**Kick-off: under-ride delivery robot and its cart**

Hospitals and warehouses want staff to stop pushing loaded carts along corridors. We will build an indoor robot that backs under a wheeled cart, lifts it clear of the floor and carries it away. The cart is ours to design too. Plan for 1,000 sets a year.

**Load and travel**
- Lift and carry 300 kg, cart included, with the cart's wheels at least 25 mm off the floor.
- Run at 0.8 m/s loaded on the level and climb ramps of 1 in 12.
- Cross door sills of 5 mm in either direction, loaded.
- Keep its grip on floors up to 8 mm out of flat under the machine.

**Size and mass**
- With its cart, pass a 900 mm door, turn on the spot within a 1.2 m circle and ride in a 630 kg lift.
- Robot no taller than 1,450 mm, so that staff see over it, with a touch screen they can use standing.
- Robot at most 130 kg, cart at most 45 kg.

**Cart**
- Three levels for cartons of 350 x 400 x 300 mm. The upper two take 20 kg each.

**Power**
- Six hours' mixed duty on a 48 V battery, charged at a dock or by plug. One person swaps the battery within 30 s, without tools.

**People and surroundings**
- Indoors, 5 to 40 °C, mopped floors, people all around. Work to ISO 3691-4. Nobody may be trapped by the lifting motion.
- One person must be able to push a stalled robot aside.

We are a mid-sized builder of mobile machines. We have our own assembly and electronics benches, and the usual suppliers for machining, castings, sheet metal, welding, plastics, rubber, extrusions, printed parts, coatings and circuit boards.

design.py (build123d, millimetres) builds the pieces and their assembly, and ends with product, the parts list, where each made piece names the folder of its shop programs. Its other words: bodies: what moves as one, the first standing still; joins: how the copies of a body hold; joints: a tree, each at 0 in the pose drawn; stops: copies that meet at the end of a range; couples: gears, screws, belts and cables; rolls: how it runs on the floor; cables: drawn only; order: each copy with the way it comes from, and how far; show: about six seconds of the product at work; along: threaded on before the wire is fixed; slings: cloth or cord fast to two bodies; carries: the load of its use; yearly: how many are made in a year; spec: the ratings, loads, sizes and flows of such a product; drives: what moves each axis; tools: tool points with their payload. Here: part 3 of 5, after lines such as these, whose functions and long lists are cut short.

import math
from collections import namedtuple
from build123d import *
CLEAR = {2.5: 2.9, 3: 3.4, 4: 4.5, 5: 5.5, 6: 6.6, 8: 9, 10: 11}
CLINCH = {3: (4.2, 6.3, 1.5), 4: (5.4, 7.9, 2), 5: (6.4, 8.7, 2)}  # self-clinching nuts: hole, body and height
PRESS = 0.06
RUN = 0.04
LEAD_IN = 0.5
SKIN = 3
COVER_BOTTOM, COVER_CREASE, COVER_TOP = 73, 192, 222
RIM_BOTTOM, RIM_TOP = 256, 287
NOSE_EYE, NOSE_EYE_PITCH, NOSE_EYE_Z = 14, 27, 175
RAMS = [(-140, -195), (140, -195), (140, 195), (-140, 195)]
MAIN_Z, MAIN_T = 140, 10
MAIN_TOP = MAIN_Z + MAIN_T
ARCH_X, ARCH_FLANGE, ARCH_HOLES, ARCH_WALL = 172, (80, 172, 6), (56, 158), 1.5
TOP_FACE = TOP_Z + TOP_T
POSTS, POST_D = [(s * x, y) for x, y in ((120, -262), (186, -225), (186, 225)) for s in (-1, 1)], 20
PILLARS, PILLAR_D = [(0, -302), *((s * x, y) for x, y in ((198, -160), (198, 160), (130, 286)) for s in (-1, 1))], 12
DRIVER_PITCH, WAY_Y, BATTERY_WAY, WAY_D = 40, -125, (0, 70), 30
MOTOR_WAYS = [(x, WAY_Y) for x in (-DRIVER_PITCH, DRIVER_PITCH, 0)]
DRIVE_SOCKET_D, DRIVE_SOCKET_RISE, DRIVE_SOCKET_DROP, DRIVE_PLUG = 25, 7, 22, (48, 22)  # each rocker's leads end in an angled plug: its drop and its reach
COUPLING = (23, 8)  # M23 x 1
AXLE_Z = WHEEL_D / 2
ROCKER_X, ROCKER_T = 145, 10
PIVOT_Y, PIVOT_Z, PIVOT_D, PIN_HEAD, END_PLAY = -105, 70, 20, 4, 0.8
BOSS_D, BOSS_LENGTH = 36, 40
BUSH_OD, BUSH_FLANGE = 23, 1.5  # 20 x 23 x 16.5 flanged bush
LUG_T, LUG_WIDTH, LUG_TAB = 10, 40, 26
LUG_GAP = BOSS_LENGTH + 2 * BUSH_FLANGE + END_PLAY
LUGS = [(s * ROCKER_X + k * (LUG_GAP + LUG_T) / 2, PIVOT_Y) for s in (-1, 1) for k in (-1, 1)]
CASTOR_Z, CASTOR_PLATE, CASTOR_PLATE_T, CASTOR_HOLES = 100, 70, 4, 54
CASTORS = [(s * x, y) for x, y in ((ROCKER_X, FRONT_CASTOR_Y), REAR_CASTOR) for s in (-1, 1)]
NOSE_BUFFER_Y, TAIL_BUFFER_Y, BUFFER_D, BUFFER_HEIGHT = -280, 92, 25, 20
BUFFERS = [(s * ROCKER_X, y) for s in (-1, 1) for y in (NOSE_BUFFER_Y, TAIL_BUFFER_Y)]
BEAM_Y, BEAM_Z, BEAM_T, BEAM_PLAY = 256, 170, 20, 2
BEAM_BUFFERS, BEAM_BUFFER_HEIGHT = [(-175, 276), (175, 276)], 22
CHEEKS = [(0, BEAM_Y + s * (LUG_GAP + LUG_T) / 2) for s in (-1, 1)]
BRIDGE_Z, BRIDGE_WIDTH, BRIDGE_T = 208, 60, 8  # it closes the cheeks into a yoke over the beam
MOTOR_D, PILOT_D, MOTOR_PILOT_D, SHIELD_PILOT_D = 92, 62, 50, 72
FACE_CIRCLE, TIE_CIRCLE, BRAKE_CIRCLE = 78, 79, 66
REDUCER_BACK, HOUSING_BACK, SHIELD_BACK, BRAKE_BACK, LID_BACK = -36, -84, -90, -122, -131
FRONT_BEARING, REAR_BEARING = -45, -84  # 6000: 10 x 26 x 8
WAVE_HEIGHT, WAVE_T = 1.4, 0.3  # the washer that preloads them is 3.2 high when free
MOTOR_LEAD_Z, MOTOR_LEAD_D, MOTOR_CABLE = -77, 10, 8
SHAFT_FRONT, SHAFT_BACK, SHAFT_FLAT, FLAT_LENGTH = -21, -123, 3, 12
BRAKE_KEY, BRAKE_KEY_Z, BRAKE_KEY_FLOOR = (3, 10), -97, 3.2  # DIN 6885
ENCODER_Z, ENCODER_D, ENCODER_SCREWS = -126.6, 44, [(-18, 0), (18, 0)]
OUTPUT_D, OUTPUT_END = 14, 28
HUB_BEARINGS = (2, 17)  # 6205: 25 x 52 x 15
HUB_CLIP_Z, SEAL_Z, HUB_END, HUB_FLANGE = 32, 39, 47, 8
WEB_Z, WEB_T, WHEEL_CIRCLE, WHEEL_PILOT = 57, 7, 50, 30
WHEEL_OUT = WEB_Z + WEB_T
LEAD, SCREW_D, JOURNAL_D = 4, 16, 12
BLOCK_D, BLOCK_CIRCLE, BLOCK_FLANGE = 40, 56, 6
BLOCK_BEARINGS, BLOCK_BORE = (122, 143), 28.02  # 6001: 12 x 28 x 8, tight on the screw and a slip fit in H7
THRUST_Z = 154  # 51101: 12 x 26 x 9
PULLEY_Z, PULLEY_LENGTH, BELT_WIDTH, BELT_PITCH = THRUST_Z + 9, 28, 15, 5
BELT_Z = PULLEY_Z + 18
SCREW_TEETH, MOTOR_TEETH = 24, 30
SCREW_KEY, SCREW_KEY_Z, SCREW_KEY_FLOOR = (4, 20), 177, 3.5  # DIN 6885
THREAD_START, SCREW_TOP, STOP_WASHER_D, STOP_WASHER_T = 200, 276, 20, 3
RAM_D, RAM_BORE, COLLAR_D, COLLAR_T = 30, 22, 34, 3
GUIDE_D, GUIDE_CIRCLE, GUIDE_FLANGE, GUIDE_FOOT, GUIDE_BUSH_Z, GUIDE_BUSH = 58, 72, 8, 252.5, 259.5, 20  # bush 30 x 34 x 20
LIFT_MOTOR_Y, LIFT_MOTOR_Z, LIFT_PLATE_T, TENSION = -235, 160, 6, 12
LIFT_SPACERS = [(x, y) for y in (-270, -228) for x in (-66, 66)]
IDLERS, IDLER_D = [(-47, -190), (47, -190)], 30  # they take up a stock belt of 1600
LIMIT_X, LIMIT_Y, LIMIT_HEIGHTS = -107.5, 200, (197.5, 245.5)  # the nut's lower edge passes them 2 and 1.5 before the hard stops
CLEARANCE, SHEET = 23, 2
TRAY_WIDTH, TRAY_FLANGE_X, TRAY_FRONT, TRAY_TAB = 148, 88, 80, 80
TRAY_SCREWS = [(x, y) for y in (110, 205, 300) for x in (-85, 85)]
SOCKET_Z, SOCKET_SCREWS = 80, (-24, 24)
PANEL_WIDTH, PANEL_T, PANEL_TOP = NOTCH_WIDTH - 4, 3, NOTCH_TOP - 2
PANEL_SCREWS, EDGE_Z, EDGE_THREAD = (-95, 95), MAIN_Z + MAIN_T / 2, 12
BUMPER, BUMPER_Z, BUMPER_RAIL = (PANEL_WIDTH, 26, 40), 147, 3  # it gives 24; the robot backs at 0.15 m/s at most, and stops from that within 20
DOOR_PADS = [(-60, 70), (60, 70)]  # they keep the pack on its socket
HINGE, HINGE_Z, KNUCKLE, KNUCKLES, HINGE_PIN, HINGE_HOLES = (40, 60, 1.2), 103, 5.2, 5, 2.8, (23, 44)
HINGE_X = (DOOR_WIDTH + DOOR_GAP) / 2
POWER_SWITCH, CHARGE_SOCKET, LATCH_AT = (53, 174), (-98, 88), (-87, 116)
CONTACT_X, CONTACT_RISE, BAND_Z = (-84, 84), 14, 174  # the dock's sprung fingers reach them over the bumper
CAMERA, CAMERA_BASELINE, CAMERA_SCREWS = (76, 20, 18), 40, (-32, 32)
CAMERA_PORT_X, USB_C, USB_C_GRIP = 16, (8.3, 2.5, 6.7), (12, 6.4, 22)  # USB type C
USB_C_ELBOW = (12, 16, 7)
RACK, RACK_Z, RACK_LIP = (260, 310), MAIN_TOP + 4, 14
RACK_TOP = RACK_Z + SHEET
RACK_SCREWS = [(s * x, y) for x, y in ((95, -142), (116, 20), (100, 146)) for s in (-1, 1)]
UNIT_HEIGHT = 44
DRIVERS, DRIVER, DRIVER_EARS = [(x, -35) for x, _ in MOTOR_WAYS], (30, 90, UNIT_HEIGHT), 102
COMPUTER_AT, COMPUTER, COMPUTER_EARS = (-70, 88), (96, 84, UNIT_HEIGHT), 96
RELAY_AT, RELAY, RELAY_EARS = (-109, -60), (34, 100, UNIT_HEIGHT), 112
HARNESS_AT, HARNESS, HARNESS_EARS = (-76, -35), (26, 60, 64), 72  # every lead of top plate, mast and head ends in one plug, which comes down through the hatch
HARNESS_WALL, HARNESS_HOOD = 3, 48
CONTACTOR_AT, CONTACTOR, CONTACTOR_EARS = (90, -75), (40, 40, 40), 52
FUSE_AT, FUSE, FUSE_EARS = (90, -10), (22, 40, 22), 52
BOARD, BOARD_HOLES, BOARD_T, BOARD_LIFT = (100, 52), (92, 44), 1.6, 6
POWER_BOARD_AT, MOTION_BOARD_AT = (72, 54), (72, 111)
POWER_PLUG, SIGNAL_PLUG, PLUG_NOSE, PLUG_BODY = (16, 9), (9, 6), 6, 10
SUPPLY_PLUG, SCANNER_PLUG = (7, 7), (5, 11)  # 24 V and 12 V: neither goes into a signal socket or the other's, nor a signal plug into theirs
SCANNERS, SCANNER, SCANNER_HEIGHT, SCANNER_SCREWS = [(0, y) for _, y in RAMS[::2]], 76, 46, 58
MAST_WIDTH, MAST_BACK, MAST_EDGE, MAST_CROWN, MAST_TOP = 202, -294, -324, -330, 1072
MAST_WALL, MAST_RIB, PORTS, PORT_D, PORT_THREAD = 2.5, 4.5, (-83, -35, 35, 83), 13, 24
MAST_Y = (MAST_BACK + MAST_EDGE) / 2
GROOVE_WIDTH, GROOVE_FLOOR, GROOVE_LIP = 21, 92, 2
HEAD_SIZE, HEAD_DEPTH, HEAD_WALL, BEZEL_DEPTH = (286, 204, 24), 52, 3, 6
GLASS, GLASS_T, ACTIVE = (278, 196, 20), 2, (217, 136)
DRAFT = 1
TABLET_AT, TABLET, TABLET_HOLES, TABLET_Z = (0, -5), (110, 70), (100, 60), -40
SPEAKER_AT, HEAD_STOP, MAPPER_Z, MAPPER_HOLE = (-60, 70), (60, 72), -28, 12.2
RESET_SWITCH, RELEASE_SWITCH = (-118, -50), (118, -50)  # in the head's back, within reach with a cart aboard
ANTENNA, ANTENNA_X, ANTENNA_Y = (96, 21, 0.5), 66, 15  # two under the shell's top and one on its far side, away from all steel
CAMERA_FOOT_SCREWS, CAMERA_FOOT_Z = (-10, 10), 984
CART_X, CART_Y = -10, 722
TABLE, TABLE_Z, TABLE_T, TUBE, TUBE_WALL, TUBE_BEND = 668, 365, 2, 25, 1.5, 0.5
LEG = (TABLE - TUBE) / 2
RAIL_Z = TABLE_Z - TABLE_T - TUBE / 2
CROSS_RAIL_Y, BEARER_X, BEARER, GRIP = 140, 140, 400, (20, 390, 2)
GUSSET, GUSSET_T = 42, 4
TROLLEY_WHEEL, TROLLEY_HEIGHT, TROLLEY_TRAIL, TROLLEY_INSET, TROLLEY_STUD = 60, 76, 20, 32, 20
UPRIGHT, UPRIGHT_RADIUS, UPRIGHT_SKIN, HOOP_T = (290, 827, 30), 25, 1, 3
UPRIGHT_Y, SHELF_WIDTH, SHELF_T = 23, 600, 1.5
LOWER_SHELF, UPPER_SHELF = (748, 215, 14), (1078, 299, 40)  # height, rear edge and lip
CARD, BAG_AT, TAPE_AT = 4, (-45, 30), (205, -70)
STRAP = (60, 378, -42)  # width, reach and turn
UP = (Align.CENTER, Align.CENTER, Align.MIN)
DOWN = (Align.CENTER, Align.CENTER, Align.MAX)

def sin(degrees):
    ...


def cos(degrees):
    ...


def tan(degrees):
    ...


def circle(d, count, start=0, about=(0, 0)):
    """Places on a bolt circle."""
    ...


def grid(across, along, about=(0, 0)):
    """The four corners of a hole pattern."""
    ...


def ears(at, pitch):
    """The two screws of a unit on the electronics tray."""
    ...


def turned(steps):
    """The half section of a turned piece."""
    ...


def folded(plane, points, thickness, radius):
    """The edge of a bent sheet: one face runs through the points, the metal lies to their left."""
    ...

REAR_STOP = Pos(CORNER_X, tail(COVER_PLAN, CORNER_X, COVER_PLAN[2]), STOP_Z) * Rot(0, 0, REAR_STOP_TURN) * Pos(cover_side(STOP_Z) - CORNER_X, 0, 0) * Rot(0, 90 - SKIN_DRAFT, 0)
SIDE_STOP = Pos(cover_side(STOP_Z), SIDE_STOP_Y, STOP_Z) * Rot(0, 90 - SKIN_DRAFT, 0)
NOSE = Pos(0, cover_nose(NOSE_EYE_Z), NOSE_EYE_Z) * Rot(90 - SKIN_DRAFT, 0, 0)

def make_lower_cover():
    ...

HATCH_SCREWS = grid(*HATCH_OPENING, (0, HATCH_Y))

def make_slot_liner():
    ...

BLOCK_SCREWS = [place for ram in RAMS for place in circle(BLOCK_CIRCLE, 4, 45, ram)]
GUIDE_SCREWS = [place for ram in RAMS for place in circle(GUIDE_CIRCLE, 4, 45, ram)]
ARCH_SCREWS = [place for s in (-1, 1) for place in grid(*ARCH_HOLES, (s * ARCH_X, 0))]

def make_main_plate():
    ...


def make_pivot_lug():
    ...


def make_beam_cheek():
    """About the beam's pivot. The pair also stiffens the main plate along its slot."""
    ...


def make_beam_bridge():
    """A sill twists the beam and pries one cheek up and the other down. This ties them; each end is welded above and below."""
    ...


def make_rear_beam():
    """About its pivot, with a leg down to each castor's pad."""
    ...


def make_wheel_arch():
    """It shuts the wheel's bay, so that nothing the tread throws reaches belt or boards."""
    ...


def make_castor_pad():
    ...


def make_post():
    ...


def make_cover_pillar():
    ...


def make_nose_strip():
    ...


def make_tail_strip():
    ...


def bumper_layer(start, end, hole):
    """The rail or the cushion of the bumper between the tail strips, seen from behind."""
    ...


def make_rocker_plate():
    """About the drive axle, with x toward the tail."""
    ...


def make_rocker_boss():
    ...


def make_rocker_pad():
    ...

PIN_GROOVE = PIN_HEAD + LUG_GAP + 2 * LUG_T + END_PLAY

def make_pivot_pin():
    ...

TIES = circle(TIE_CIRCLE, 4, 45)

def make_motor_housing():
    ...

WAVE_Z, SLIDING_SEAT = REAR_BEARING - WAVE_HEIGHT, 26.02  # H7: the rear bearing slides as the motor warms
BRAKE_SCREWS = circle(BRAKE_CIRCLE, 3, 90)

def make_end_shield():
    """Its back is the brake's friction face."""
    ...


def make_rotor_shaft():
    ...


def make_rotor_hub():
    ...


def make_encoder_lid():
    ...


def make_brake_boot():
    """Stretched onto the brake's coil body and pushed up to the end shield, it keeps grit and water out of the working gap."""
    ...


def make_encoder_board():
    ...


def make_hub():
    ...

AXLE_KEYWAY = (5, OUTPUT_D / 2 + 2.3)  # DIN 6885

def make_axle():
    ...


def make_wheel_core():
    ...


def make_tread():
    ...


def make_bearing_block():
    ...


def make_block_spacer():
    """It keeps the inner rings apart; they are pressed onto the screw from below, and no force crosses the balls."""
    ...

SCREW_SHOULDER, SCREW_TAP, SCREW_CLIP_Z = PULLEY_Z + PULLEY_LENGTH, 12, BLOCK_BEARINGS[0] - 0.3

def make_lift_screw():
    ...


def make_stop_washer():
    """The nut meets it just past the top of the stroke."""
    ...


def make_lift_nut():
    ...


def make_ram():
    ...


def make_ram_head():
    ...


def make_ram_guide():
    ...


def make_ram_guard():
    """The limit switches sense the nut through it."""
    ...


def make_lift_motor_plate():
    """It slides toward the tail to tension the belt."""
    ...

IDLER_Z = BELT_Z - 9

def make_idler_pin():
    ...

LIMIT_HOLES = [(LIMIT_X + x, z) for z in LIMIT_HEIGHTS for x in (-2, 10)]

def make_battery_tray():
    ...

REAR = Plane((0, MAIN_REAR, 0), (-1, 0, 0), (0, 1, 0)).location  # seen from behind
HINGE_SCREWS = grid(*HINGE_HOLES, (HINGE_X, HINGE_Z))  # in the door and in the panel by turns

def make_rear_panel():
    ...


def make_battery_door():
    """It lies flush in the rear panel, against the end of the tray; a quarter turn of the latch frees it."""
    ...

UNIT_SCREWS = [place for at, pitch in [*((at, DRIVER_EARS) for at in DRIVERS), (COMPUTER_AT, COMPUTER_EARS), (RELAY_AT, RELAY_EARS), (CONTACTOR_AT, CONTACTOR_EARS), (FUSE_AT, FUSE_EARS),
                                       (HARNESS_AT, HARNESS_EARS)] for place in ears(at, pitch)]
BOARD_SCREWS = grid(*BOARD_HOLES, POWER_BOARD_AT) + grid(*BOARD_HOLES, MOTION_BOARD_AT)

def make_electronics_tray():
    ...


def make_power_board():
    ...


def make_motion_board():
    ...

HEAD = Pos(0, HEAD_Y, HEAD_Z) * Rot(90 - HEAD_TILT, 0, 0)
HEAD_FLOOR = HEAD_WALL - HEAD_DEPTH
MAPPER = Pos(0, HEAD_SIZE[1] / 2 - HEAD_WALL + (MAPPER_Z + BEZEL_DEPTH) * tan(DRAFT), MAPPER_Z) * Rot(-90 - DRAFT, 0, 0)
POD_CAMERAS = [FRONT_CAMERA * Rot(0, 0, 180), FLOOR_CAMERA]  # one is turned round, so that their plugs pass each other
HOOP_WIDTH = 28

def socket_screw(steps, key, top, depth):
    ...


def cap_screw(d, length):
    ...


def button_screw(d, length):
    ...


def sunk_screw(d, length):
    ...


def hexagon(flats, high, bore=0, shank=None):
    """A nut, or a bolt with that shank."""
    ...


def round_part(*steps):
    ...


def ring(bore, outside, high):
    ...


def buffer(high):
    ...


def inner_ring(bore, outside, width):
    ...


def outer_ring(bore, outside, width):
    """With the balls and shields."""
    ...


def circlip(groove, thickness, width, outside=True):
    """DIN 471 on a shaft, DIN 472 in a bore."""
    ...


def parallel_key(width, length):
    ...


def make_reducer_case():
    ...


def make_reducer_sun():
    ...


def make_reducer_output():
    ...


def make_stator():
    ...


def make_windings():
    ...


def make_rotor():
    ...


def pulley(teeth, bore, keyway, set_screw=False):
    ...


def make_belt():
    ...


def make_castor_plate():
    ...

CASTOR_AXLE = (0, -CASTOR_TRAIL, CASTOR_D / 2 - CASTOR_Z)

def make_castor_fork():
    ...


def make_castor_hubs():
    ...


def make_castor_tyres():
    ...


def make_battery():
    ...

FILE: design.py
def hinge_leaf(side):
    """Lying open, with the pin along y; the leaf at +x holds the pin."""
    width, length, thickness = HINGE
    pitch, inner = length / KNUCKLES, KNUCKLE / 2 + 0.2
    with BuildPart() as leaf:
        with Locations((side * (width / 2 + inner) / 2, 0)):
            Box(width / 2 - inner, length, thickness, align=UP)
        for k in range(side < 0, KNUCKLES, 2):
            y, wide = (k + 0.5) * pitch - length / 2, pitch - 0.15 * (0 < k < KNUCKLES - 1)
            with Locations((side * inner / 2, y)):
                Box(inner, wide, thickness, align=UP)
            with Locations(Location((0, y, KNUCKLE / 2), (90, 0, 0))):
                Cylinder(KNUCKLE / 2, wide)
        with Locations(Location((0, 0, KNUCKLE / 2), (90, 0, 0))):
            Cylinder(HINGE_PIN / 2 + 0.03 * (side < 0), length, mode=Mode.ADD if side > 0 else Mode.SUBTRACT)
        with Locations(*grid(*HINGE_HOLES)[side > 0::2]):
            Hole(CLEAR[3] / 2, 2 * thickness)
    return leaf.part


def make_latch_stud():
    return round_part((0, -12), (5, -12, LEAD_IN), (5, 0), (8, 0), (8, 4.2), (11, 4.2), (11, 6.5, LEAD_IN), (0, 6.5))


def make_door_latch():
    with BuildPart() as button:
        with BuildSketch(Plane.XY.offset(0.1)):
            SlotOverall(32, 12, rotation=90)
            Circle(4.05, mode=Mode.SUBTRACT)
        extrude(amount=4)
        with Locations((0, -11, 4), (0, 11, 4)):
            Box(3, 9, 6, align=UP)  # wings for finger and thumb
    return button.part


def make_battery_socket():
    with BuildPart() as socket:
        Box(60, 22, 6, align=UP)
        Box(36, 20, 18, align=UP)
        Box(33, 15, 13, align=DOWN)
        chamfer(socket.edges().group_by(Axis.Z)[0], 2)  # it leads the pack on
        with Locations(*[(x, 0) for x in SOCKET_SCREWS]):
            Hole(1.5)
    return socket.part


def keyed(plane, size, play=0):
    """The outline of a plug's nose, which goes in one way only."""
    with BuildSketch(plane) as nose:
        Rectangle(size[0] - 2 * play, size[1] - 2 * play)
        chamfer(nose.vertices().group_by(Axis.Y)[-1], 2)
    return nose.sketch


def plug(size, wall=1, high=PLUG_BODY):
    with BuildPart() as body:
        Box(size[0] + 2 * wall, size[1] + 2 * wall, high, align=UP)
        chamfer(body.edges().group_by(Axis.Z)[-1], 1)
        extrude(keyed(Plane.XY, size, 0.1), amount=0.5 - PLUG_NOSE)
    return body.part


def make_drive_socket():
    """It hangs under the electronics tray by its flange and nut, and reaches down through the main plate."""
    with BuildPart() as socket:
        revolve(turned([(0, -DRIVE_SOCKET_DROP), (COUPLING[0], -DRIVE_SOCKET_DROP, LEAD_IN), (COUPLING[0], -3), (32, -3), (32, 0), (DRIVE_SOCKET_D, 0),
                        (DRIVE_SOCKET_D, DRIVE_SOCKET_RISE, LEAD_IN), (0, DRIVE_SOCKET_RISE)]), Axis.Z)
        extrude(keyed(Plane.XY.offset(-DRIVE_SOCKET_DROP), POWER_PLUG), amount=PLUG_NOSE, mode=Mode.SUBTRACT)
    return socket.part


def make_drive_plug():
    """With its coupling ring."""
    drop, reach = DRIVE_PLUG
    with BuildPart() as body:
        revolve(turned([(0, -drop - 15), (25, -drop - 15, 2), (25, -12), (28, -12, 1), (28, COUPLING[1], 1), (COUPLING[0], COUPLING[1]), (COUPLING[0], 0), (0, 0)]), Axis.Z)
        with Locations(Location((0, 0, -drop), (-90, 0, 0))):
            Cylinder(11, reach, align=UP)
        extrude(keyed(Plane.XY, POWER_PLUG, 0.1), amount=PLUG_NOSE - 0.5)
    return body.part


def on_front(x, z):
    return Location((x, -DRIVER[1] / 2, z), (90, 0, 0))


DRIVER_POWER = {"bus": Pos(0, 36, UNIT_HEIGHT), "phases": on_front(0, 35)}
DRIVER_SIGNAL = {"link": Pos(0, -36, UNIT_HEIGHT), "encoder": on_front(7, 22)}
DRIVER_BRAKE, DRIVER_LOGIC = on_front(-7, 22), Rot(0, 0, 180) * on_front(0, 16)
COMPUTER_SOCKETS = {name: Pos(-24 + 12 * k, y, UNIT_HEIGHT) for y, row in ((-33, "front scanner, head, front camera, floor camera"), (33, "rear scanner, rear camera, motion, supply"))
                    for k, name in enumerate(row.split(", "))}
COMPUTER_SIGNAL = [COMPUTER_SOCKETS[name] for name in ("head", "front camera", "floor camera", "rear camera", "motion")]
COMPUTER_SCANNERS = [COMPUTER_SOCKETS[f"{end} scanner"] for end in ("front", "rear")]
SERVO_SOCKETS = {POWER_PLUG: DRIVER_POWER.values(), SIGNAL_PLUG: DRIVER_SIGNAL.values(), SUPPLY_PLUG: [DRIVER_BRAKE, DRIVER_LOGIC]}
NAVIGATOR_SOCKETS = {SIGNAL_PLUG: COMPUTER_SIGNAL, SCANNER_PLUG: COMPUTER_SCANNERS, SUPPLY_PLUG: [COMPUTER_SOCKETS["supply"]]}
HARNESS_NOSE, HARNESS_MOUTH = (HARNESS[0] - 2 * HARNESS_WALL, HARNESS[1] - 2 * HARNESS_WALL), Pos(0, 0, HARNESS[2])


def tray_unit(size, pitch, fins=0, sockets=None):
    """A cased unit with a screw ear at each end, and cooling fins and sockets if it has them."""
    with BuildPart() as unit:
        Box(*size, align=UP)
        fillet(unit.edges().filter_by(Axis.Z), 2)
        if fins:
            with Locations((0, 0, size[2])):
                with GridLocations((size[0] - 6) / fins, 0, fins, 1):
                    Box((size[0] - 6) / fins / 2, size[1] - 36, 6, align=DOWN, mode=Mode.SUBTRACT)
        for nose, places in (sockets or {}).items():
            for place in places:
                extrude(keyed(Plane(place), nose), amount=-PLUG_NOSE, mode=Mode.SUBTRACT)
        with BuildSketch():
            RectangleRounded(16, pitch + 10, 3)
            with Locations(*ears((0, 0), pitch)):
                Circle(CLEAR[4] / 2, mode=Mode.SUBTRACT)
        extrude(amount=3)
    return unit.part


def make_scanner():
    with BuildPart() as scanner:
        with BuildSketch():
            RectangleRounded(SCANNER, SCANNER, 12)
        extrude(amount=-22)
        revolve(turned([(0, -22), (68, -22), (64, -SCANNER_HEIGHT, 3), (0, -SCANNER_HEIGHT)]), Axis.Z)
        with Locations(*grid(SCANNER_SCREWS, SCANNER_SCREWS)):
            Hole(2, 9)
    return scanner.part


def make_stereo_camera():
    with BuildPart() as camera:
        with BuildSketch():
            RectangleRounded(*CAMERA[:2], 6)
            with Locations(*[(x, 0) for x in CAMERA_SCREWS]):
                Circle(1.5, mode=Mode.SUBTRACT)
        extrude(amount=CAMERA[2])
        with Locations(*[(s * CAMERA_BASELINE / 2, 0, CAMERA[2]) for s in (-1, 1)]):
            Hole(5, 1.5)
        with BuildSketch():
            with Locations((CAMERA_PORT_X, 0)):
                SlotOverall(USB_C[0] + 0.1, USB_C[1] + 0.1)
        extrude(amount=USB_C[2] + 0.3, mode=Mode.SUBTRACT)
    return camera.part


def make_camera_plug(grip=USB_C_GRIP):
    with BuildPart() as usb:
        with BuildSketch():
            SlotOverall(*USB_C[:2])
        extrude(amount=USB_C[2])
        with BuildSketch():
            with Locations((0, (USB_C_GRIP[1] - grip[1]) / 2)):
                RectangleRounded(*grip[:2], 2)
        extrude(amount=-grip[2])
    return usb.part


def make_antenna():
    with BuildPart() as antenna:
        Box(*ANTENNA, align=DOWN)
    return antenna.part


def make_nose_sensor():
    with BuildPart() as sensor:
        with Locations((0, 0, -SKIN - 0.25)):
            Box(48, 20, 12, align=DOWN)
        with Locations(*[(s * NOSE_EYE_PITCH / 2, 0, -0.2) for s in (-1, 1)]):
            Cylinder(NOSE_EYE / 2 - 0.05, SKIN + 1, align=DOWN)
    return sensor.part


def make_limit_switch():
    with BuildPart() as switch:
        Box(30, 10, 10, align=UP)
        with Locations(*[(x - LIMIT_X, 0) for x, _ in LIMIT_HOLES[:2]]):
            Hole(CLEAR[3] / 2)
    return switch.part


def make_charge_contact():
    with BuildPart() as contact:
        with BuildSketch():
            RectangleRounded(34, 13, 3)
        extrude(amount=CONTACT_RISE)
        Cylinder(6, 14, align=DOWN)
    return contact.part


def make_display():
    with BuildPart() as display:
        with BuildSketch():
            RectangleRounded(*GLASS)
        extrude(amount=-GLASS_T)
        with Locations((0, 0, -GLASS_T)):
            Box(ACTIVE[0] + 13, ACTIVE[1] + 14, 5, align=DOWN)
    return display.part


def make_display_computer():
    with BuildPart() as computer:
        with BuildSketch():
            RectangleRounded(*TABLET, 3)
            with Locations(*grid(*TABLET_HOLES)):
                Circle(1.6, mode=Mode.SUBTRACT)
        extrude(amount=BOARD_T)
        with Locations((0, 0, BOARD_T)):
            Box(36, 30, 9, align=UP)
            with Locations((0, -29), (0, 29)):
                Box(86, 10, 8, align=UP)  # rows of sockets
    return computer.part


def make_mapping_camera():
    with BuildPart() as camera:
        Box(24, 24, 14, align=DOWN)
        Cylinder(6, HEAD_WALL, align=UP)
    return camera.part


def make_usb_socket():
    with BuildPart() as socket:
        Box(12, 20, 18, align=DOWN)
        Box(5.1, 12.5, 9, align=DOWN, mode=Mode.SUBTRACT)
    return socket.part


TROLLEY_AXLE = (TROLLEY_TRAIL, 0, TROLLEY_WHEEL / 2 - TROLLEY_HEIGHT)


def make_cart_castor():
    """Stud and upper race, with the kingpin."""
    return round_part((0, TROLLEY_STUD), (10, TROLLEY_STUD, 1), (10, 0), (38, 0, 1), (38, -3), (12, -3), (12, -9.1), (18, -9.1), (18, -11), (0, -11))


def make_cart_fork():
    with BuildPart() as fork:
        revolve(turned([(12.1, -3.1), (40, -3.1, 1), (40, -9), (12.1, -9)]), Axis.Z)
        for s in (-1, 1):
            with BuildSketch(Plane.XZ.offset(s * 13)):
                Polygon((-15, -8), (15, -8), (TROLLEY_TRAIL + 8, TROLLEY_AXLE[2] + 1), (TROLLEY_TRAIL - 7, TROLLEY_AXLE[2] - 4), align=None)
                with Locations(TROLLEY_AXLE[::2]):
                    Circle(8.1)
            extrude(amount=1, both=True)
        with Locations(Location(TROLLEY_AXLE, (90, 0, 0))):
            Cylinder(4, 34)
        extrude(folded(Plane.XZ, [(14, -9), (40, -13), (58, -8)], 2, 6), amount=11, both=True)  # brake pedal
    return fork.part


def make_cart_wheel():
    return round_part((8.1, -11.9), (16, -11.9), (16, -6), (44, -6), (44, -11), (TROLLEY_WHEEL, -11, 4), (TROLLEY_WHEEL, 11, 4), (44, 11), (44, 6), (16, 6), (16, 11.9), (8.1, 11.9))


def carton(size):
    with BuildPart() as box:
        Box(*size, align=(Align.CENTER, Align.MIN, Align.MIN))
        fillet(box.edges(), 3)
        with Locations((0, size[1] / 2, size[2] / 2)):
            Box(*(length - 2 * CARD for length in size), mode=Mode.SUBTRACT)
        with Locations((0, size[1] / 2, size[2])):
            Box(2, size[1] - 4 * CARD, CARD, align=DOWN, mode=Mode.SUBTRACT)  # between the flaps
    return box.part


BAG = [(0, 340, 360), (30, 385, 400), (70, 375, 385), (110, 330, 320), (140, 250, 220), (156, 120, 90)]  # height, width and depth; its folds are left smooth


def bag_body(inset):
    with BuildPart() as body:
        for z, width, depth in BAG:
            with BuildSketch(Plane.XY.offset(z + inset * (1 - 2 * z / BAG[-1][0]))):
                with Locations((-z / 6, z / 6)):
                    RectangleRounded(width - 2 * inset, depth - 2 * inset, 0.38 * min(width, depth) - inset)
        loft()
    return body.part


def make_bag():
    (width, reach, turn), top = STRAP, UPPER_SHELF[2] + 22
    with BuildPart() as bag:
        add(bag_body(0))
        extrude(folded(Plane.YZ.rotated((0, 0, turn)), [(-reach - 4, -40), (-reach, top), (-120, top + 20)], 3, 30), amount=width / 2, both=True)  # its strap hangs over the shelf's corner
        add(bag_body(CARD), mode=Mode.SUBTRACT)
    return bag.part


# Catalogue units

BRAKE_D, BRAKE_LENGTH, BRAKE_DISC, BRAKE_ARMATURE, BRAKE_GAP = 76, SHIELD_BACK - BRAKE_BACK, 5.5, 4, 0.15
BRAKE_COIL, BRAKE_SLEEVE, BRAKE_HUB, BRAKE_LEAD_Z, BRAKE_LEAD_END = BRAKE_DISC + BRAKE_ARMATURE + BRAKE_GAP, 7, 18, 16.4, 52.7

def make_brake():
    """The coil body, on its three spacer sleeves."""
    with BuildPart() as body:
        revolve(turned([(BRAKE_HUB + 1, BRAKE_COIL), (BRAKE_D, BRAKE_COIL), (BRAKE_D, BRAKE_LENGTH, 0.8), (47.5, BRAKE_LENGTH), (47.5, BRAKE_LENGTH - 0.8), (BRAKE_HUB + 1, BRAKE_LENGTH - 0.8)]), Axis.Z)
        with Locations(*BRAKE_SCREWS):
            Cylinder(BRAKE_SLEEVE / 2, BRAKE_COIL, align=UP)
            Hole(2.15)
        with Locations((0, -BRAKE_D / 2, BRAKE_LEAD_Z)):
            Box(4, 6, 2.5, mode=Mode.SUBTRACT)  # for its leads
    return body.part


def make_brake_plate():
    with BuildPart() as plate:
        with BuildSketch(Plane.XY.offset(BRAKE_DISC)):
            Circle(BRAKE_D / 2 - 0.5)
            Circle(BRAKE_HUB / 2 + 0.5, mode=Mode.SUBTRACT)
            with Locations(*BRAKE_SCREWS):
                Circle(BRAKE_SLEEVE / 2 + 0.2, mode=Mode.SUBTRACT)
        extrude(amount=BRAKE_ARMATURE)
    return plate.part


def make_brake_disc():
    with BuildPart() as disc:
        revolve(turned([(10, 0), (57, 0), (57, BRAKE_DISC), (BRAKE_HUB, BRAKE_DISC), (BRAKE_HUB, 14), (10, 14)]), Axis.Z)
        Box(BRAKE_KEY[0], 6.4, 14, align=(Align.CENTER, Align.MIN, Align.MIN), mode=Mode.SUBTRACT)  # DIN 6885
    return disc.part


def make_brake_leads():
    with BuildPart() as leads:
        with Locations(*[Location((x, -BRAKE_LEAD_END, BRAKE_LEAD_Z), (-90, 0, 0)) for x in (-0.8, 0.8)]):
            Cylinder(0.75, 17.5, align=UP)
    return leads.part


def make_wave_washer():
    wave = (WAVE_HEIGHT - WAVE_T) / 2
    inner, outer = (Edge.make_spline([(d / 2 * cos(turn), d / 2 * sin(turn), wave + wave * cos(3 * turn)) for turn in range(0, 360, 10)], periodic=True) for d in (21.4, 25.6))
    with BuildPart() as washer:
        extrude(Face.make_surface_from_curves(inner, outer), amount=WAVE_T, dir=(0, 0, 1))
    return washer.part


THRUST_HEIGHT, THRUST_RING, THRUST_BALL, THRUST_CIRCLE = 9, 3.19, 4.762, 19


def thrust_ring(bore, outside):
    with BuildPart() as washer:
        revolve(turned([(bore, 0, 0.2), (outside, 0, 0.2), (outside, THRUST_RING), (bore, THRUST_RING)]), Axis.Z)
        with Locations((0, 0, THRUST_HEIGHT / 2 + 0.075)):
            Torus(THRUST_CIRCLE / 2, 0.52 * THRUST_BALL, mode=Mode.SUBTRACT)
    return washer.part


def make_thrust_balls():
    with BuildPart() as balls:
        Cylinder(12.25, 1.67)  # the cage
        Hole(6.75)
        with PolarLocations(THRUST_CIRCLE / 2, 11):
            Sphere(THRUST_BALL / 2)
    return balls.part


StopButton = namedtuple("StopButton", "thread thread_length collar collar_height rise head_height ring ring_height depth block tabs")
STOP_22, STOP_16 = StopButton(22, 13, 29.5, 11, 39, 19, 29, 6, 47, (10, 38), None), StopButton(16, 9.5, 20, 5, 27, 14, 20, 4, 28, (8.8, 17.8), (2.8, 0.5, 6))
MUSHROOM, NUT_SEAT = 30, 2  # the panel nuts are drawn for a panel of 2


def stop_collar(size):
    stem, floor = size.thread - 3.7, size.collar_height - 5.5
    return round_part((0, -size.thread_length), (size.thread, -size.thread_length), (size.thread, 0), (size.collar, 0), (size.collar, size.collar_height, 0.8), (stem, size.collar_height), (stem, floor), (0, floor))


def stop_mushroom(size):
    with BuildPart() as head:
        with Locations((0, 0, size.rise)):
            Cylinder(MUSHROOM / 2, size.head_height, align=DOWN)
        fillet(head.edges().sort_by(Axis.Z)[-1], size.head_height / 2)
        fillet(head.edges().sort_by(Axis.Z)[0], 1.5)
        with Locations((0, 0, size.collar_height - 0.8)):
            Cylinder(size.thread / 2 - 2, size.rise - size.collar_height - 2, align=UP)
    return head.part


def stop_ring(size):
    with BuildPart() as nut:
        with BuildSketch(Plane.XY.offset(-NUT_SEAT)):
            Circle(size.ring / 2)
            Circle(size.thread / 2, mode=Mode.SUBTRACT)
            with PolarLocations(size.ring / 2, 12):
                Circle(size.ring / 20, mode=Mode.SUBTRACT)
        extrude(amount=-size.ring_height)
    return nut.part


def stop_contacts(size):
    """Two contact blocks, with a solder tab or a sunk screw at each end."""
    with BuildPart() as contacts:
        with BuildSketch(Plane.XY.offset(-size.thread_length)):
            RectangleRounded(size.collar, size.collar, 2)
        extrude(amount=-6)
        with Locations((0, 0, -size.depth)):
            with GridLocations(size.block[0], 0, 2, 1):
                Box(size.block[0] - 0.3, size.block[1], size.depth - size.thread_length - 6, align=UP)
            with GridLocations(size.block[0], size.block[1] - (4.5 if size.tabs else 10), 2, 2):
                if size.tabs:
                    Box(*size.tabs, align=DOWN)
                else:
                    Hole(3.25, 1.5)
    return contacts.part


def panel_switch():
    return round_part((0, -28), (16, -28), (16, 0), (18, 0), (18, 2, 0.7), (12, 2), (12, 1.5), (0, 1.5))


def make_charge_socket():
    with BuildPart() as socket:
        revolve(turned([(0, -7.5), (16, -7.5), (16, -2.5), (19, -2.5), (19, 0), (16, 0), (16, 11.5, 0.4), (13.2, 11.5), (13.2, 1), (0, 1)]), Axis.Z)
        with Locations((0, 6.6, 1)):
            Box(2.2, 1.2, 11, align=UP, mode=Mode.SUBTRACT)  # for the plug's key
        with Locations((-3.8, 0, -12), (3.8, 0, -12)):
            Cylinder(1, 21.5, align=UP)
    return socket.part


def make_charge_socket_nut():
    with BuildPart() as nut:
        with BuildSketch(Plane.XY.offset(NUT_SEAT)):
            RegularPolygon(9, 6, major_radius=False)
            Circle(8.04, mode=Mode.SUBTRACT)
        extrude(amount=2)
    return nut.part


def make_grommet():
    bore, flange, lip, high = WAY_D - 6, WAY_D + 7, WAY_D + 2.4, 3
    return round_part((bore, high, 0.5), (flange, high, 0.8), (flange, 0), (WAY_D, 0), (WAY_D, -SHEET), (lip, -SHEET), (WAY_D - 1, -SHEET - high), (bore, -SHEET - high, 0.5))


def clinch_nut(size):
    hole, body, high = CLINCH[size]
    return round_part((size, high), (body, high), (body, 0), (hole, 0), (hole, -0.9), (size, -0.9))


SPEAKER_D, SPEAKER_GASKET, SPEAKER_TAGS, SPEAKER_TAG_Y, SPEAKER_TAG_Z = 40, (34.8, 0.7), (-1.7, 1.7), -12.4, -4.3


def make_speaker_basket():
    rim = -SPEAKER_GASKET[1]
    with BuildPart() as basket:
        revolve(turned([(0, -3), (32.6, -3), (33.2, rim), (SPEAKER_D, rim), (SPEAKER_D, rim - 0.5), (34.2, rim - 0.5), (33.4, -3.5), (17, -3.5), (17, -5.5, 0.3), (0, -5.5)]), Axis.Z)
        with PolarLocations(-SPEAKER_TAG_Y, 6):
            Hole(1.75)
    return basket.part


def make_speaker_cone():
    back = [(SPEAKER_GASKET[0] - 0.04, -0.7), (33.2, -0.7), (30.4, -0.42), (27.6, -0.7), (12.2, -2.4), (6.1, -1.24), (0, -0.87)]
    return round_part(*back, *((d, z + 0.25) for d, z in back[::-1]))


def make_speaker_terminals():
    with BuildPart() as terminals:
        with Locations((0, SPEAKER_TAG_Y, -3.5)):
            Box(6.46, 7.2, 0.6, align=DOWN)
        with Locations(*[(x, SPEAKER_TAG_Y, SPEAKER_TAG_Z) for x in SPEAKER_TAGS]):
            Cylinder(1.36, 0.2, align=UP)
    return terminals.part


def make_grip_strip():
    with BuildPart() as strip:
        Box(*GRIP, align=DOWN)
    return strip.part


def make_tube_plug():
    inside = TUBE - 2 * TUBE_WALL
    with BuildPart() as cap:
        with BuildSketch():
            RectangleRounded(TUBE, TUBE, TUBE_WALL + TUBE_BEND)
        extrude(amount=3)
        with BuildSketch():
            RectangleRounded(inside + PRESS, inside + PRESS, 1)
            Rectangle(inside - 4, inside - 4, mode=Mode.SUBTRACT)
        extrude(amount=-12)
    return cap.part


# Where the repeated groups stand

FLIP = Rot(180, 0, 0)
ACROSS = Plane.YZ.location
SIDES = [Pos(s * (ROCKER_X - ROCKER_T / 2), 0, AXLE_Z) * Rot(0, s * 90, 0) for s in (-1, 1)]
MOTORS = [*SIDES, Pos(0, LIFT_MOTOR_Y, LIFT_MOTOR_Z) * Rot(0, 0, 180)]
BRAKES = [at * Location((0, 0, SHIELD_BACK), (0, 180, 0)) for at in MOTORS]
BEAM = Pos(0, BEAM_Y, BEAM_Z) * Rot(90, 0, 0)
PIVOTS = [*(Pos(s * ROCKER_X, PIVOT_Y, PIVOT_Z) * Rot(0, s * 90, 0) for s in (-1, 1)), BEAM]
HALVES = [Rot(0, 0, 180), Location()]
PINS = [at * Pos(0, 0, -LUG_GAP / 2 - LUG_T - PIN_HEAD) for at in PIVOTS]
COLUMNS = [Pos(*ram) for ram in RAMS]
SWIVELS = [Pos(x, y, CASTOR_Z) for x, y in CASTORS]
PANEL = REAR * Pos(0, 0, PANEL_T)
SOCKET = Location((0, TRAY_FRONT, SOCKET_Z), (90, 0, 0))
LIMITS = [Location((LIMIT_X, LIMIT_Y, z), (90, 0, 0)) for z in LIMIT_HEIGHTS]
STOPS = [SIDE_STOP, REAR_STOP]
STOP_RINGS = [SIDE_STOP * Pos(0, 0, NUT_SEAT - SKIN), REAR_STOP * Pos(0, 0, NUT_SEAT - SKIN - 1.2)]  # the rear one bears on the hollow of the corner
DOOR_HINGE, LATCH = PANEL * Pos(HINGE_X, HINGE_Z), PANEL * Pos(*LATCH_AT) * Rot(0, 0, 90)
FRONT_STOP, RESET, RELEASE = (HEAD * Pos(*at, -HEAD_DEPTH) * FLIP for at in (HEAD_STOP, RESET_SWITCH, RELEASE_SWITCH))
ANTENNAS = [*(HEAD * MAPPER * Pos(s * ANTENNA_X, 0) for s in (-1, 1)),
            HEAD * Pos(HEAD_SIZE[0] / 2 - HEAD_WALL + (MAPPER_Z + BEZEL_DEPTH) * tan(DRAFT), ANTENNA_Y, MAPPER_Z) * Rot(0, 90 + DRAFT, 90)]
CHARGE = REAR * Pos(*CHARGE_SOCKET)
SPEAKER = HEAD * Location((*SPEAKER_AT, HEAD_FLOOR), (0, 180, 0))
SERVOS, NAVIGATOR = [Pos(*at, RACK_TOP) for at in DRIVERS], Pos(*COMPUTER_AT, RACK_TOP)
HARNESS_SOCKET, DRIVE_SOCKETS = Pos(*HARNESS_AT, RACK_TOP), [Pos(*at, RACK_Z) for at in MOTOR_WAYS[:2]]
CAMERAS = [*POD_CAMERAS, REAR * Pos(0, BAND_Z, -CAMERA[2]) * Rot(0, 0, 180)]
CAMERA_PLUGS = [at * Pos(CAMERA_PORT_X, 0) for at in CAMERAS]
SLEEVES = [Location((x, MAST_CROWN + MAST_WALL + 0.1, CAMERA_FOOT_Z), (-90, 0, 0)) for x in CAMERA_FOOT_SCREWS]
GROOVES = [Pos(s * GROOVE_FLOOR, MAST_Y, RIM_TOP) * Rot(0, 0, 90 - s * 90) for s in (-1, 1)]
CART = Pos(CART_X, CART_Y, 0)
LEGS = [CART * Pos(x, y) * Rot(0, 0, 0 if y < 0 else 180) for x, y in grid(2 * LEG, 2 * LEG)]
GUSSETS = [CART * Rot(0, 0, turn) * Pos(s * (TUBE / 2 - LEG), -LEG - TUBE / 2 + GUSSET_T + 1, RAIL_Z - TUBE / 2) * Rot(90, 90 - s * 90, 0) for turn in (0, 90, 180, 270) for s in (1, -1)]
TROLLEYS = [leg * Pos(0, TROLLEY_INSET, TROLLEY_HEIGHT) * Rot(0, 0, turn) for leg, turn in zip(LEGS, (-20, 90, 110, 230))]
UPRIGHTS = [CART * Pos(x, y, TABLE_Z) * Rot(0, 0, turn) * ACROSS for x, y, turn in (
    (-(SHELF_WIDTH + UPRIGHT[2]) / 2, UPRIGHT_Y, 0), ((SHELF_WIDTH + UPRIGHT[2]) / 2, UPRIGHT_Y, 180), (0, UPPER_SHELF[1] + UPRIGHT[2] / 2, -90))]
INNER_SKIN, OUTER_SKIN = Pos(0, 0, HOOP_WIDTH / 2), Pos(0, 0, -HOOP_WIDTH / 2 - UPRIGHT_SKIN)


def copies(piece, frames, z=0, places=((0, 0),), turn=Location()):
    """The piece at each of the places, at height z of each frame."""
    return [frame * Pos(x, y, z) * turn * piece for frame in frames for x, y in places]


def spread(piece, z, places, turn=Location()):
    return copies(piece, [Location()], z, places, turn)


if __name__ == "__main__":
    assembly = Compound(children=[
        Pos(0, 0, MAIN_Z) * make_main_plate(),  # Main plate-1
        *spread(make_pivot_lug(), PIVOT_Z, LUGS, ACROSS),  # Pivot lug
        *spread(make_beam_cheek(), BEAM_Z, CHEEKS, Rot(90, 0, 0)),  # Beam cheek
        Pos(0, BEAM_Y, BRIDGE_Z) * make_beam_bridge(),  # Beam bridge-1
        BEAM * make_rear_beam(),  # Rear beam-1
        *copies(make_castor_pad(), SWIVELS[2:]),  # Castor pad
        *spread(make_post(), MAIN_TOP, POSTS),  # Post
        *spread(sunk_screw(8, 25), MAIN_Z, POSTS, FLIP),  # Post foot screw
        *spread(make_cover_pillar(), MAIN_TOP, PILLARS),  # Cover pillar
        *spread(cap_screw(4, 20), MAIN_Z, PILLARS, FLIP),  # Pillar screw
        *spread(buffer(BUFFER_HEIGHT), MAIN_Z, BUFFERS),  # Buffer
        *spread(buffer(BEAM_BUFFER_HEIGHT), MAIN_Z, BEAM_BUFFERS),  # Beam buffer
        *copies(make_wheel_arch(), HALVES),  # Wheel arch
        *spread(button_screw(4, 8), MAIN_TOP + ARCH_WALL, ARCH_SCREWS),  # Arch screw
        Pos(0, 0, EDGE_Z) * make_nose_strip(),  # Nose strip-1
        *[Location((0, 0, EDGE_Z), (0, turn, 0)) * make_tail_strip() for turn in (180, 0)],  # Tail strip
        *spread(make_rocker_plate(), AXLE_Z, [(-ROCKER_X, 0), (ROCKER_X, 0)], ACROSS),  # Rocker plate
        *copies(make_rocker_boss(), PIVOTS),  # Rocker boss
        *copies(make_rocker_pad(), SWIVELS[:2]),  # Rocker pad
        *copies(round_part((PIVOT_D, -15), (BUSH_OD, -15, 0.3), (BUSH_OD, 0), (30, 0), (30, BUSH_FLANGE), (PIVOT_D, BUSH_FLANGE)), [at * end for at in PIVOTS for end in (Location(), FLIP)], BOSS_LENGTH / 2),  # Pivot bush
        *copies(make_pivot_pin(), PINS),  # Pivot pin
        *copies(circlip(19, 1.2, 2.6), PINS, PIN_GROOVE + 0.05),  # Pivot circlip
        *copies(make_castor_plate(), SWIVELS),  # Castor plate
        *copies(make_castor_fork(), SWIVELS),  # Castor fork
        *copies(make_castor_hubs(), [at * Location(CASTOR_AXLE, (0, 90, 0)) for at in SWIVELS]),  # Castor hubs
        *copies(make_castor_tyres(), [at * Location(CASTOR_AXLE, (0, 90, 0)) for at in SWIVELS]),  # Castor tyres
        *copies(hexagon(13, 5.3, shank=(8, 12)), SWIVELS, -CASTOR_PLATE_T, grid(CASTOR_HOLES, CASTOR_HOLES), FLIP),  # Castor bolt
        *copies(make_motor_housing(), MOTORS),  # Motor housing
        *copies(make_stator(), MOTORS),  # Stator
        *copies(make_windings(), MOTORS),  # Windings
        *copies(make_rotor(), MOTORS),  # Rotor
        *copies(make_rotor_hub(), MOTORS),  # Rotor hub
        *copies(make_rotor_shaft(), MOTORS),  # Rotor shaft
        *copies(inner_ring(10, 26, 8), [at * Pos(0, 0, z) for at in MOTORS for z in (FRONT_BEARING, REAR_BEARING)]),  # Motor bearing inner
        *copies(outer_ring(10, 26, 8), [at * Pos(0, 0, z) for at in MOTORS for z in (FRONT_BEARING, REAR_BEARING)]),  # Motor bearing outer
        *copies(ring(MOTOR_CABLE, MOTOR_LEAD_D - RUN, 12), MOTORS, MOTOR_LEAD_Z, [(0, -MOTOR_D / 2 - 1)], Rot(-90, 0, 0)),  # Lead sleeve
        *copies(make_wave_washer(), MOTORS, WAVE_Z),  # Wave washer
        *copies(make_end_shield(), MOTORS),  # End shield
        *copies(cap_screw(4, 65), MOTORS, SHIELD_BACK, TIES, FLIP),  # Tie screw
        *copies(make_reducer_case(), MOTORS),  # Reducer case
        *copies(make_reducer_sun(), MOTORS),  # Reducer sun
        *copies(make_reducer_output(), MOTORS),  # Reducer output
        *copies(parallel_key(*BRAKE_KEY), MOTORS, BRAKE_KEY_Z, [(0, BRAKE_KEY_FLOOR)], Rot(-90, 0, 90)),  # Brake key
        *copies(make_brake(), BRAKES),  # Brake
        *copies(make_brake_plate(), BRAKES),  # Brake plate
        *copies(make_brake_disc(), BRAKES),  # Brake disc
        *copies(make_brake_leads(), BRAKES),  # Brake leads
        *copies(make_brake_boot(), BRAKES),  # Brake boot
        *copies(round_part((0, 0), (6, 0, 0.2), (6, 3, 0.2), (0, 3)), MOTORS, SHAFT_BACK),  # Encoder magnet
        *copies(make_encoder_board(), MOTORS, ENCODER_Z),  # Encoder board
        *copies(cap_screw(2.5, 5), MOTORS, ENCODER_Z + BOARD_T, ENCODER_SCREWS),  # Encoder screw
        *copies(make_encoder_lid(), MOTORS),  # Encoder lid
        *copies(cap_screw(4, 50), MOTORS, LID_BACK, BRAKE_SCREWS, FLIP),  # Brake screw
        *copies(make_hub(), SIDES),  # Hub
        *copies(inner_ring(25, 52, 15), [at * Pos(0, 0, z) for at in SIDES for z in HUB_BEARINGS]),  # Hub bearing inner
        *copies(outer_ring(25, 52, 15), [at * Pos(0, 0, z) for at in SIDES for z in HUB_BEARINGS]),  # Hub bearing outer
        *copies(circlip(55, 2, 4.7, False), SIDES, HUB_CLIP_Z),  # Hub circlip
        *copies(round_part((35, 1), (40, 1), (42, 5), (47, 5), (47, 0), (52, 0, 0.3), (52, 7, 0.3), (38, 7), (35, 3)), SIDES, SEAL_Z),  # Hub seal
        *copies(make_axle(), SIDES),  # Axle
        *copies(circlip(23.9, 1.2, 3), SIDES, HUB_BEARINGS[0] - 1.2),  # Axle circlip
        *copies(cap_screw(6, 30), SIDES, ROCKER_T + HUB_FLANGE, circle(FACE_CIRCLE, 6, 30)),  # Hub screw
        *copies(make_wheel_core(), SIDES),  # Wheel core
        *copies(make_tread(), SIDES),  # Tread
        *copies(cap_screw(6, 14), SIDES, WHEEL_OUT, circle(WHEEL_CIRCLE, 6)),  # Wheel screw
        *copies(make_bearing_block(), COLUMNS),  # Bearing block
        *spread(cap_screw(5, 16), MAIN_TOP + BLOCK_FLANGE, BLOCK_SCREWS),  # Block screw
        *copies(inner_ring(12, 28, 8), [at * Pos(0, 0, z) for at in COLUMNS for z in BLOCK_BEARINGS]),  # Block bearing inner
        *copies(outer_ring(12, 28, 8), [at * Pos(0, 0, z) for at in COLUMNS for z in BLOCK_BEARINGS]),  # Block bearing outer
        *copies(make_block_spacer(), COLUMNS, BLOCK_BEARINGS[0] + 8),  # Block spacer
        *copies(thrust_ring(13, 26), COLUMNS, THRUST_Z),  # Thrust seat
        *copies(make_thrust_balls(), COLUMNS, THRUST_Z + THRUST_HEIGHT / 2),  # Thrust balls
        *copies(thrust_ring(JOURNAL_D, 25.8), COLUMNS, THRUST_Z + THRUST_HEIGHT, turn=FLIP),  # Thrust washer
        *copies(make_lift_screw(), COLUMNS),  # Lift screw
        *copies(parallel_key(*SCREW_KEY), COLUMNS, SCREW_KEY_Z, [(SCREW_KEY_FLOOR, 0)], Rot(0, 90, 0)),  # Pulley key
        *copies(pulley(SCREW_TEETH, JOURNAL_D + 0.03, (4.02, JOURNAL_D / 2 + 1.8)), COLUMNS, PULLEY_Z),  # Screw pulley
        *copies(circlip(11.5, 1, 1.8), COLUMNS, SCREW_CLIP_Z - 1),  # Screw circlip
        *copies(make_stop_washer(), COLUMNS, SCREW_TOP),  # Stop washer
        *copies(button_screw(5, 12), COLUMNS, SCREW_TOP + STOP_WASHER_T),  # Stop screw
        *copies(make_lift_nut(), COLUMNS),  # Lift nut
        *copies(make_ram(), COLUMNS),  # Ram
        *copies(make_ram_head(), COLUMNS),  # Ram head
        *copies(make_ram_guide(), COLUMNS),  # Ram guide
        *copies(ring(RAM_D + 0.03, 34, GUIDE_BUSH), COLUMNS, GUIDE_BUSH_Z),  # Guide bush
        *copies(make_ram_guard(), COLUMNS),  # Ram guard
        *spread(button_screw(5, 16), TOP_FACE, GUIDE_SCREWS),  # Guide screw
        Pos(0, 0, LIFT_MOTOR_Z) * make_lift_motor_plate(),  # Lift motor plate-1
        *copies(button_screw(6, 16), MOTORS[2:], LIFT_PLATE_T, circle(FACE_CIRCLE, 6, 30)),  # Lift motor screw
        *spread(ring(CLEAR[6], 16, LIFT_MOTOR_Z - MAIN_TOP), MAIN_TOP, LIFT_SPACERS),  # Lift spacer
        *spread(ring(6.4, 17, 3), MAIN_Z - 3, LIFT_SPACERS),  # Lift plate washer
        *spread(cap_screw(6, 30), MAIN_Z - 3, LIFT_SPACERS, FLIP),  # Lift plate screw
        MOTORS[2] * Pos(0, 0, PULLEY_Z - LIFT_MOTOR_Z) * pulley(MOTOR_TEETH, OUTPUT_D, AXLE_KEYWAY, True),  # Motor pulley-1
        MOTORS[2] * Location((0, OUTPUT_D / 2 + 7.99, PULLEY_Z + 4 - LIFT_MOTOR_Z), (-90, 0, 0)) * socket_screw([(0, -8), (5, -8, 0.7), (5, 0, 0.4), (0, 0)], 2.5, 0, 3),  # Pulley set screw-1
        *spread(make_idler_pin(), 0, IDLERS),  # Idler pin
        *spread(inner_ring(10, IDLER_D, 18), IDLER_Z, IDLERS),  # Idler race
        *spread(outer_ring(10, IDLER_D, 18), IDLER_Z, IDLERS),  # Idler roller
        *spread(ring(6.4, 18, 1.6), IDLER_Z + 18, IDLERS),  # Idler washer
        *spread(cap_screw(6, 35), IDLER_Z + 19.6, IDLERS),  # Idler screw
        Pos(0, 0, BELT_Z) * make_belt(),  # Belt-1
        Location() * make_battery_tray(),  # Battery tray-1
        *spread(cap_screw(5, 10), MAIN_Z - SHEET, TRAY_SCREWS, FLIP),  # Tray screw
        SOCKET * make_battery_socket(),  # Battery socket-1
        *copies(sunk_screw(3, 8), [SOCKET], -SHEET, [(x, 0) for x in SOCKET_SCREWS], FLIP),  # Socket screw
        Pos(0, TRAY_FRONT + 2 * SHEET, CLEARANCE + SHEET) * make_battery(),  # Battery-1
        REAR * make_battery_door(),  # Battery door-1
        *copies(round_part((0, -3), (10, -3, 0.8), (10, 0), (0, 0)), [REAR], 0, DOOR_PADS),  # Door pad
        DOOR_HINGE * hinge_leaf(1),  # Hinge fixed leaf-1
        DOOR_HINGE * hinge_leaf(-1),  # Hinge moving leaf-1
        *copies(button_screw(3, 5), [PANEL], HINGE[2], HINGE_SCREWS),  # Hinge screw
        LATCH * make_latch_stud(),  # Latch stud-1
        LATCH * make_door_latch(),  # Door latch-1
        REAR * Pos(*LATCH_AT) * FLIP * clinch_nut(5),  # Latch nut-1
        REAR * make_rear_panel(),  # Rear panel-1
        PANEL * bumper_layer(0, BUMPER_RAIL, CLEAR[5]),  # Bumper rail-1
        PANEL * bumper_layer(BUMPER_RAIL, BUMPER[2], 11),  # Bumper cushion-1
        *copies(button_screw(5, 16), [PANEL], BUMPER_RAIL, [(x, EDGE_Z) for x in PANEL_SCREWS]),  # Panel screw
        *copies(stop_collar(STOP_22), STOPS),  # Stop collar
        *copies(stop_mushroom(STOP_22), STOPS),  # Stop mushroom
        *copies(stop_ring(STOP_22), STOP_RINGS),  # Stop ring
        *copies(stop_contacts(STOP_22), STOPS),  # Stop contacts
        PANEL * Pos(*POWER_SWITCH) * panel_switch(),  # Power switch-1
        RESET * panel_switch(),  # Reset switch-1
        RELEASE * panel_switch(),  # Release switch-1
        *copies(hexagon(19, 3, 16), [REAR * Pos(*POWER_SWITCH), *(at * Pos(0, 0, -HEAD_WALL) for at in (RESET, RELEASE))], turn=FLIP),  # Switch nut
        CHARGE * make_charge_socket(),  # Charge socket-1
        CHARGE * Pos(0, 0, PANEL_T - NUT_SEAT) * make_charge_socket_nut(),  # Charge socket nut-1
        *copies(make_charge_contact(), [PANEL], 0, [(x, BAND_Z) for x in CONTACT_X]),  # Charge contact
        *copies(hexagon(15, 3, 12), [REAR], 0, [(x, BAND_Z) for x in CONTACT_X], FLIP),  # Contact nut
        *copies(make_stereo_camera(), CAMERAS),  # Stereo camera
        *copies(make_camera_plug(), CAMERA_PLUGS[:2]),  # Camera plug
        CAMERA_PLUGS[2] * make_camera_plug(USB_C_ELBOW),  # Rear camera plug-1
        *copies(button_screw(3, 8), [*(at * Pos(0, 0, -SHEET) * FLIP for at in CAMERAS[:2]), PANEL * Pos(0, BAND_Z)], 0, [(x, 0) for x in CAMERA_SCREWS]),  # Camera screw
        Pos(0, 0, RACK_Z) * make_electronics_tray(),  # Electronics tray-1
        *spread(ring(5.3, 10, RACK_Z - MAIN_TOP), MAIN_TOP, RACK_SCREWS),  # Tray spacer
        *spread(button_screw(5, 16), RACK_TOP, RACK_SCREWS),  # Electronics tray screw
        *spread(make_grommet(), RACK_TOP, [MOTOR_WAYS[2], BATTERY_WAY]),  # Grommet
        *copies(make_drive_socket(), DRIVE_SOCKETS),  # Drive socket
        *copies(hexagon(30, 4, DRIVE_SOCKET_D), DRIVE_SOCKETS, SHEET),  # Drive socket nut
        *copies(make_drive_plug(), DRIVE_SOCKETS, -DRIVE_SOCKET_DROP),  # Drive plug
        HARNESS_SOCKET * tray_unit(HARNESS, HARNESS_EARS, sockets={HARNESS_NOSE: [HARNESS_MOUTH]}),  # Harness socket-1
        HARNESS_SOCKET * HARNESS_MOUTH * plug(HARNESS_NOSE, HARNESS_WALL, HARNESS_HOOD),  # Harness plug-1
        *copies(tray_unit(DRIVER, DRIVER_EARS, 4, SERVO_SOCKETS), SERVOS),  # Servo driver
        *copies(plug(POWER_PLUG), [at * socket for at in SERVOS for socket in DRIVER_POWER.values()]),  # Driver power plug

        *copies(plug(SIGNAL_PLUG), [at * socket for at in SERVOS for socket in DRIVER_SIGNAL.values()]),  # Driver signal plug
        *copies(plug(SUPPLY_PLUG), [at * DRIVER_BRAKE for at in SERVOS]),  # Driver brake plug
        *copies(plug(SUPPLY_PLUG), [at * DRIVER_LOGIC for at in SERVOS]),  # Driver logic plug
        NAVIGATOR * tray_unit(COMPUTER, COMPUTER_EARS, 12, NAVIGATOR_SOCKETS),  # Navigation computer-1
        *copies(plug(SIGNAL_PLUG), [NAVIGATOR * socket for socket in COMPUTER_SIGNAL]),  # Computer plug
        *copies(plug(SCANNER_PLUG), [NAVIGATOR * socket for socket in COMPUTER_SCANNERS]),  # Computer scanner plug
        NAVIGATOR * COMPUTER_SOCKETS["supply"] * plug(SUPPLY_PLUG),  # Computer supply plug-1
        Pos(*RELAY_AT, RACK_TOP) * tray_unit(RELAY, RELAY_EARS),  # Safety relay-1
        Pos(*CONTACTOR_AT, RACK_TOP) * tray_unit(CONTACTOR, CONTACTOR_EARS),  # Contactor-1
        Pos(*FUSE_AT, RACK_TOP) * tray_unit(FUSE, FUSE_EARS),  # Main fuse-1
        *spread(clinch_nut(4), RACK_Z, UNIT_SCREWS, FLIP),  # Unit nut
        *spread(clinch_nut(3), RACK_Z, BOARD_SCREWS, FLIP),  # Board nut
        *spread(cap_screw(4, 8), RACK_TOP + 3, UNIT_SCREWS),  # Unit screw
        *spread(ring(3.2, 6, BOARD_LIFT), RACK_TOP, BOARD_SCREWS),  # Board spacer
        Pos(*POWER_BOARD_AT, RACK_TOP + BOARD_LIFT) * make_power_board(),  # Power board-1
        Pos(*MOTION_BOARD_AT, RACK_TOP + BOARD_LIFT) * make_motion_board(),  # Motion board-1
        *spread(button_screw(3, 12), RACK_TOP + BOARD_LIFT + BOARD_T, BOARD_SCREWS),  # Board screw
        Location() * make_lower_cover(),  # Lower cover-1
        NOSE * make_nose_sensor(),  # Nose sensor-1
        Pos(0, 0, COVER_TOP) * make_slot_liner(),  # Slot liner-1
        *spread(button_screw(4, 12), COVER_TOP + SHEET, PILLARS),  # Cover screw
        *spread(clinch_nut(4), COVER_TOP, HATCH_SCREWS, FLIP),  # Hatch nut
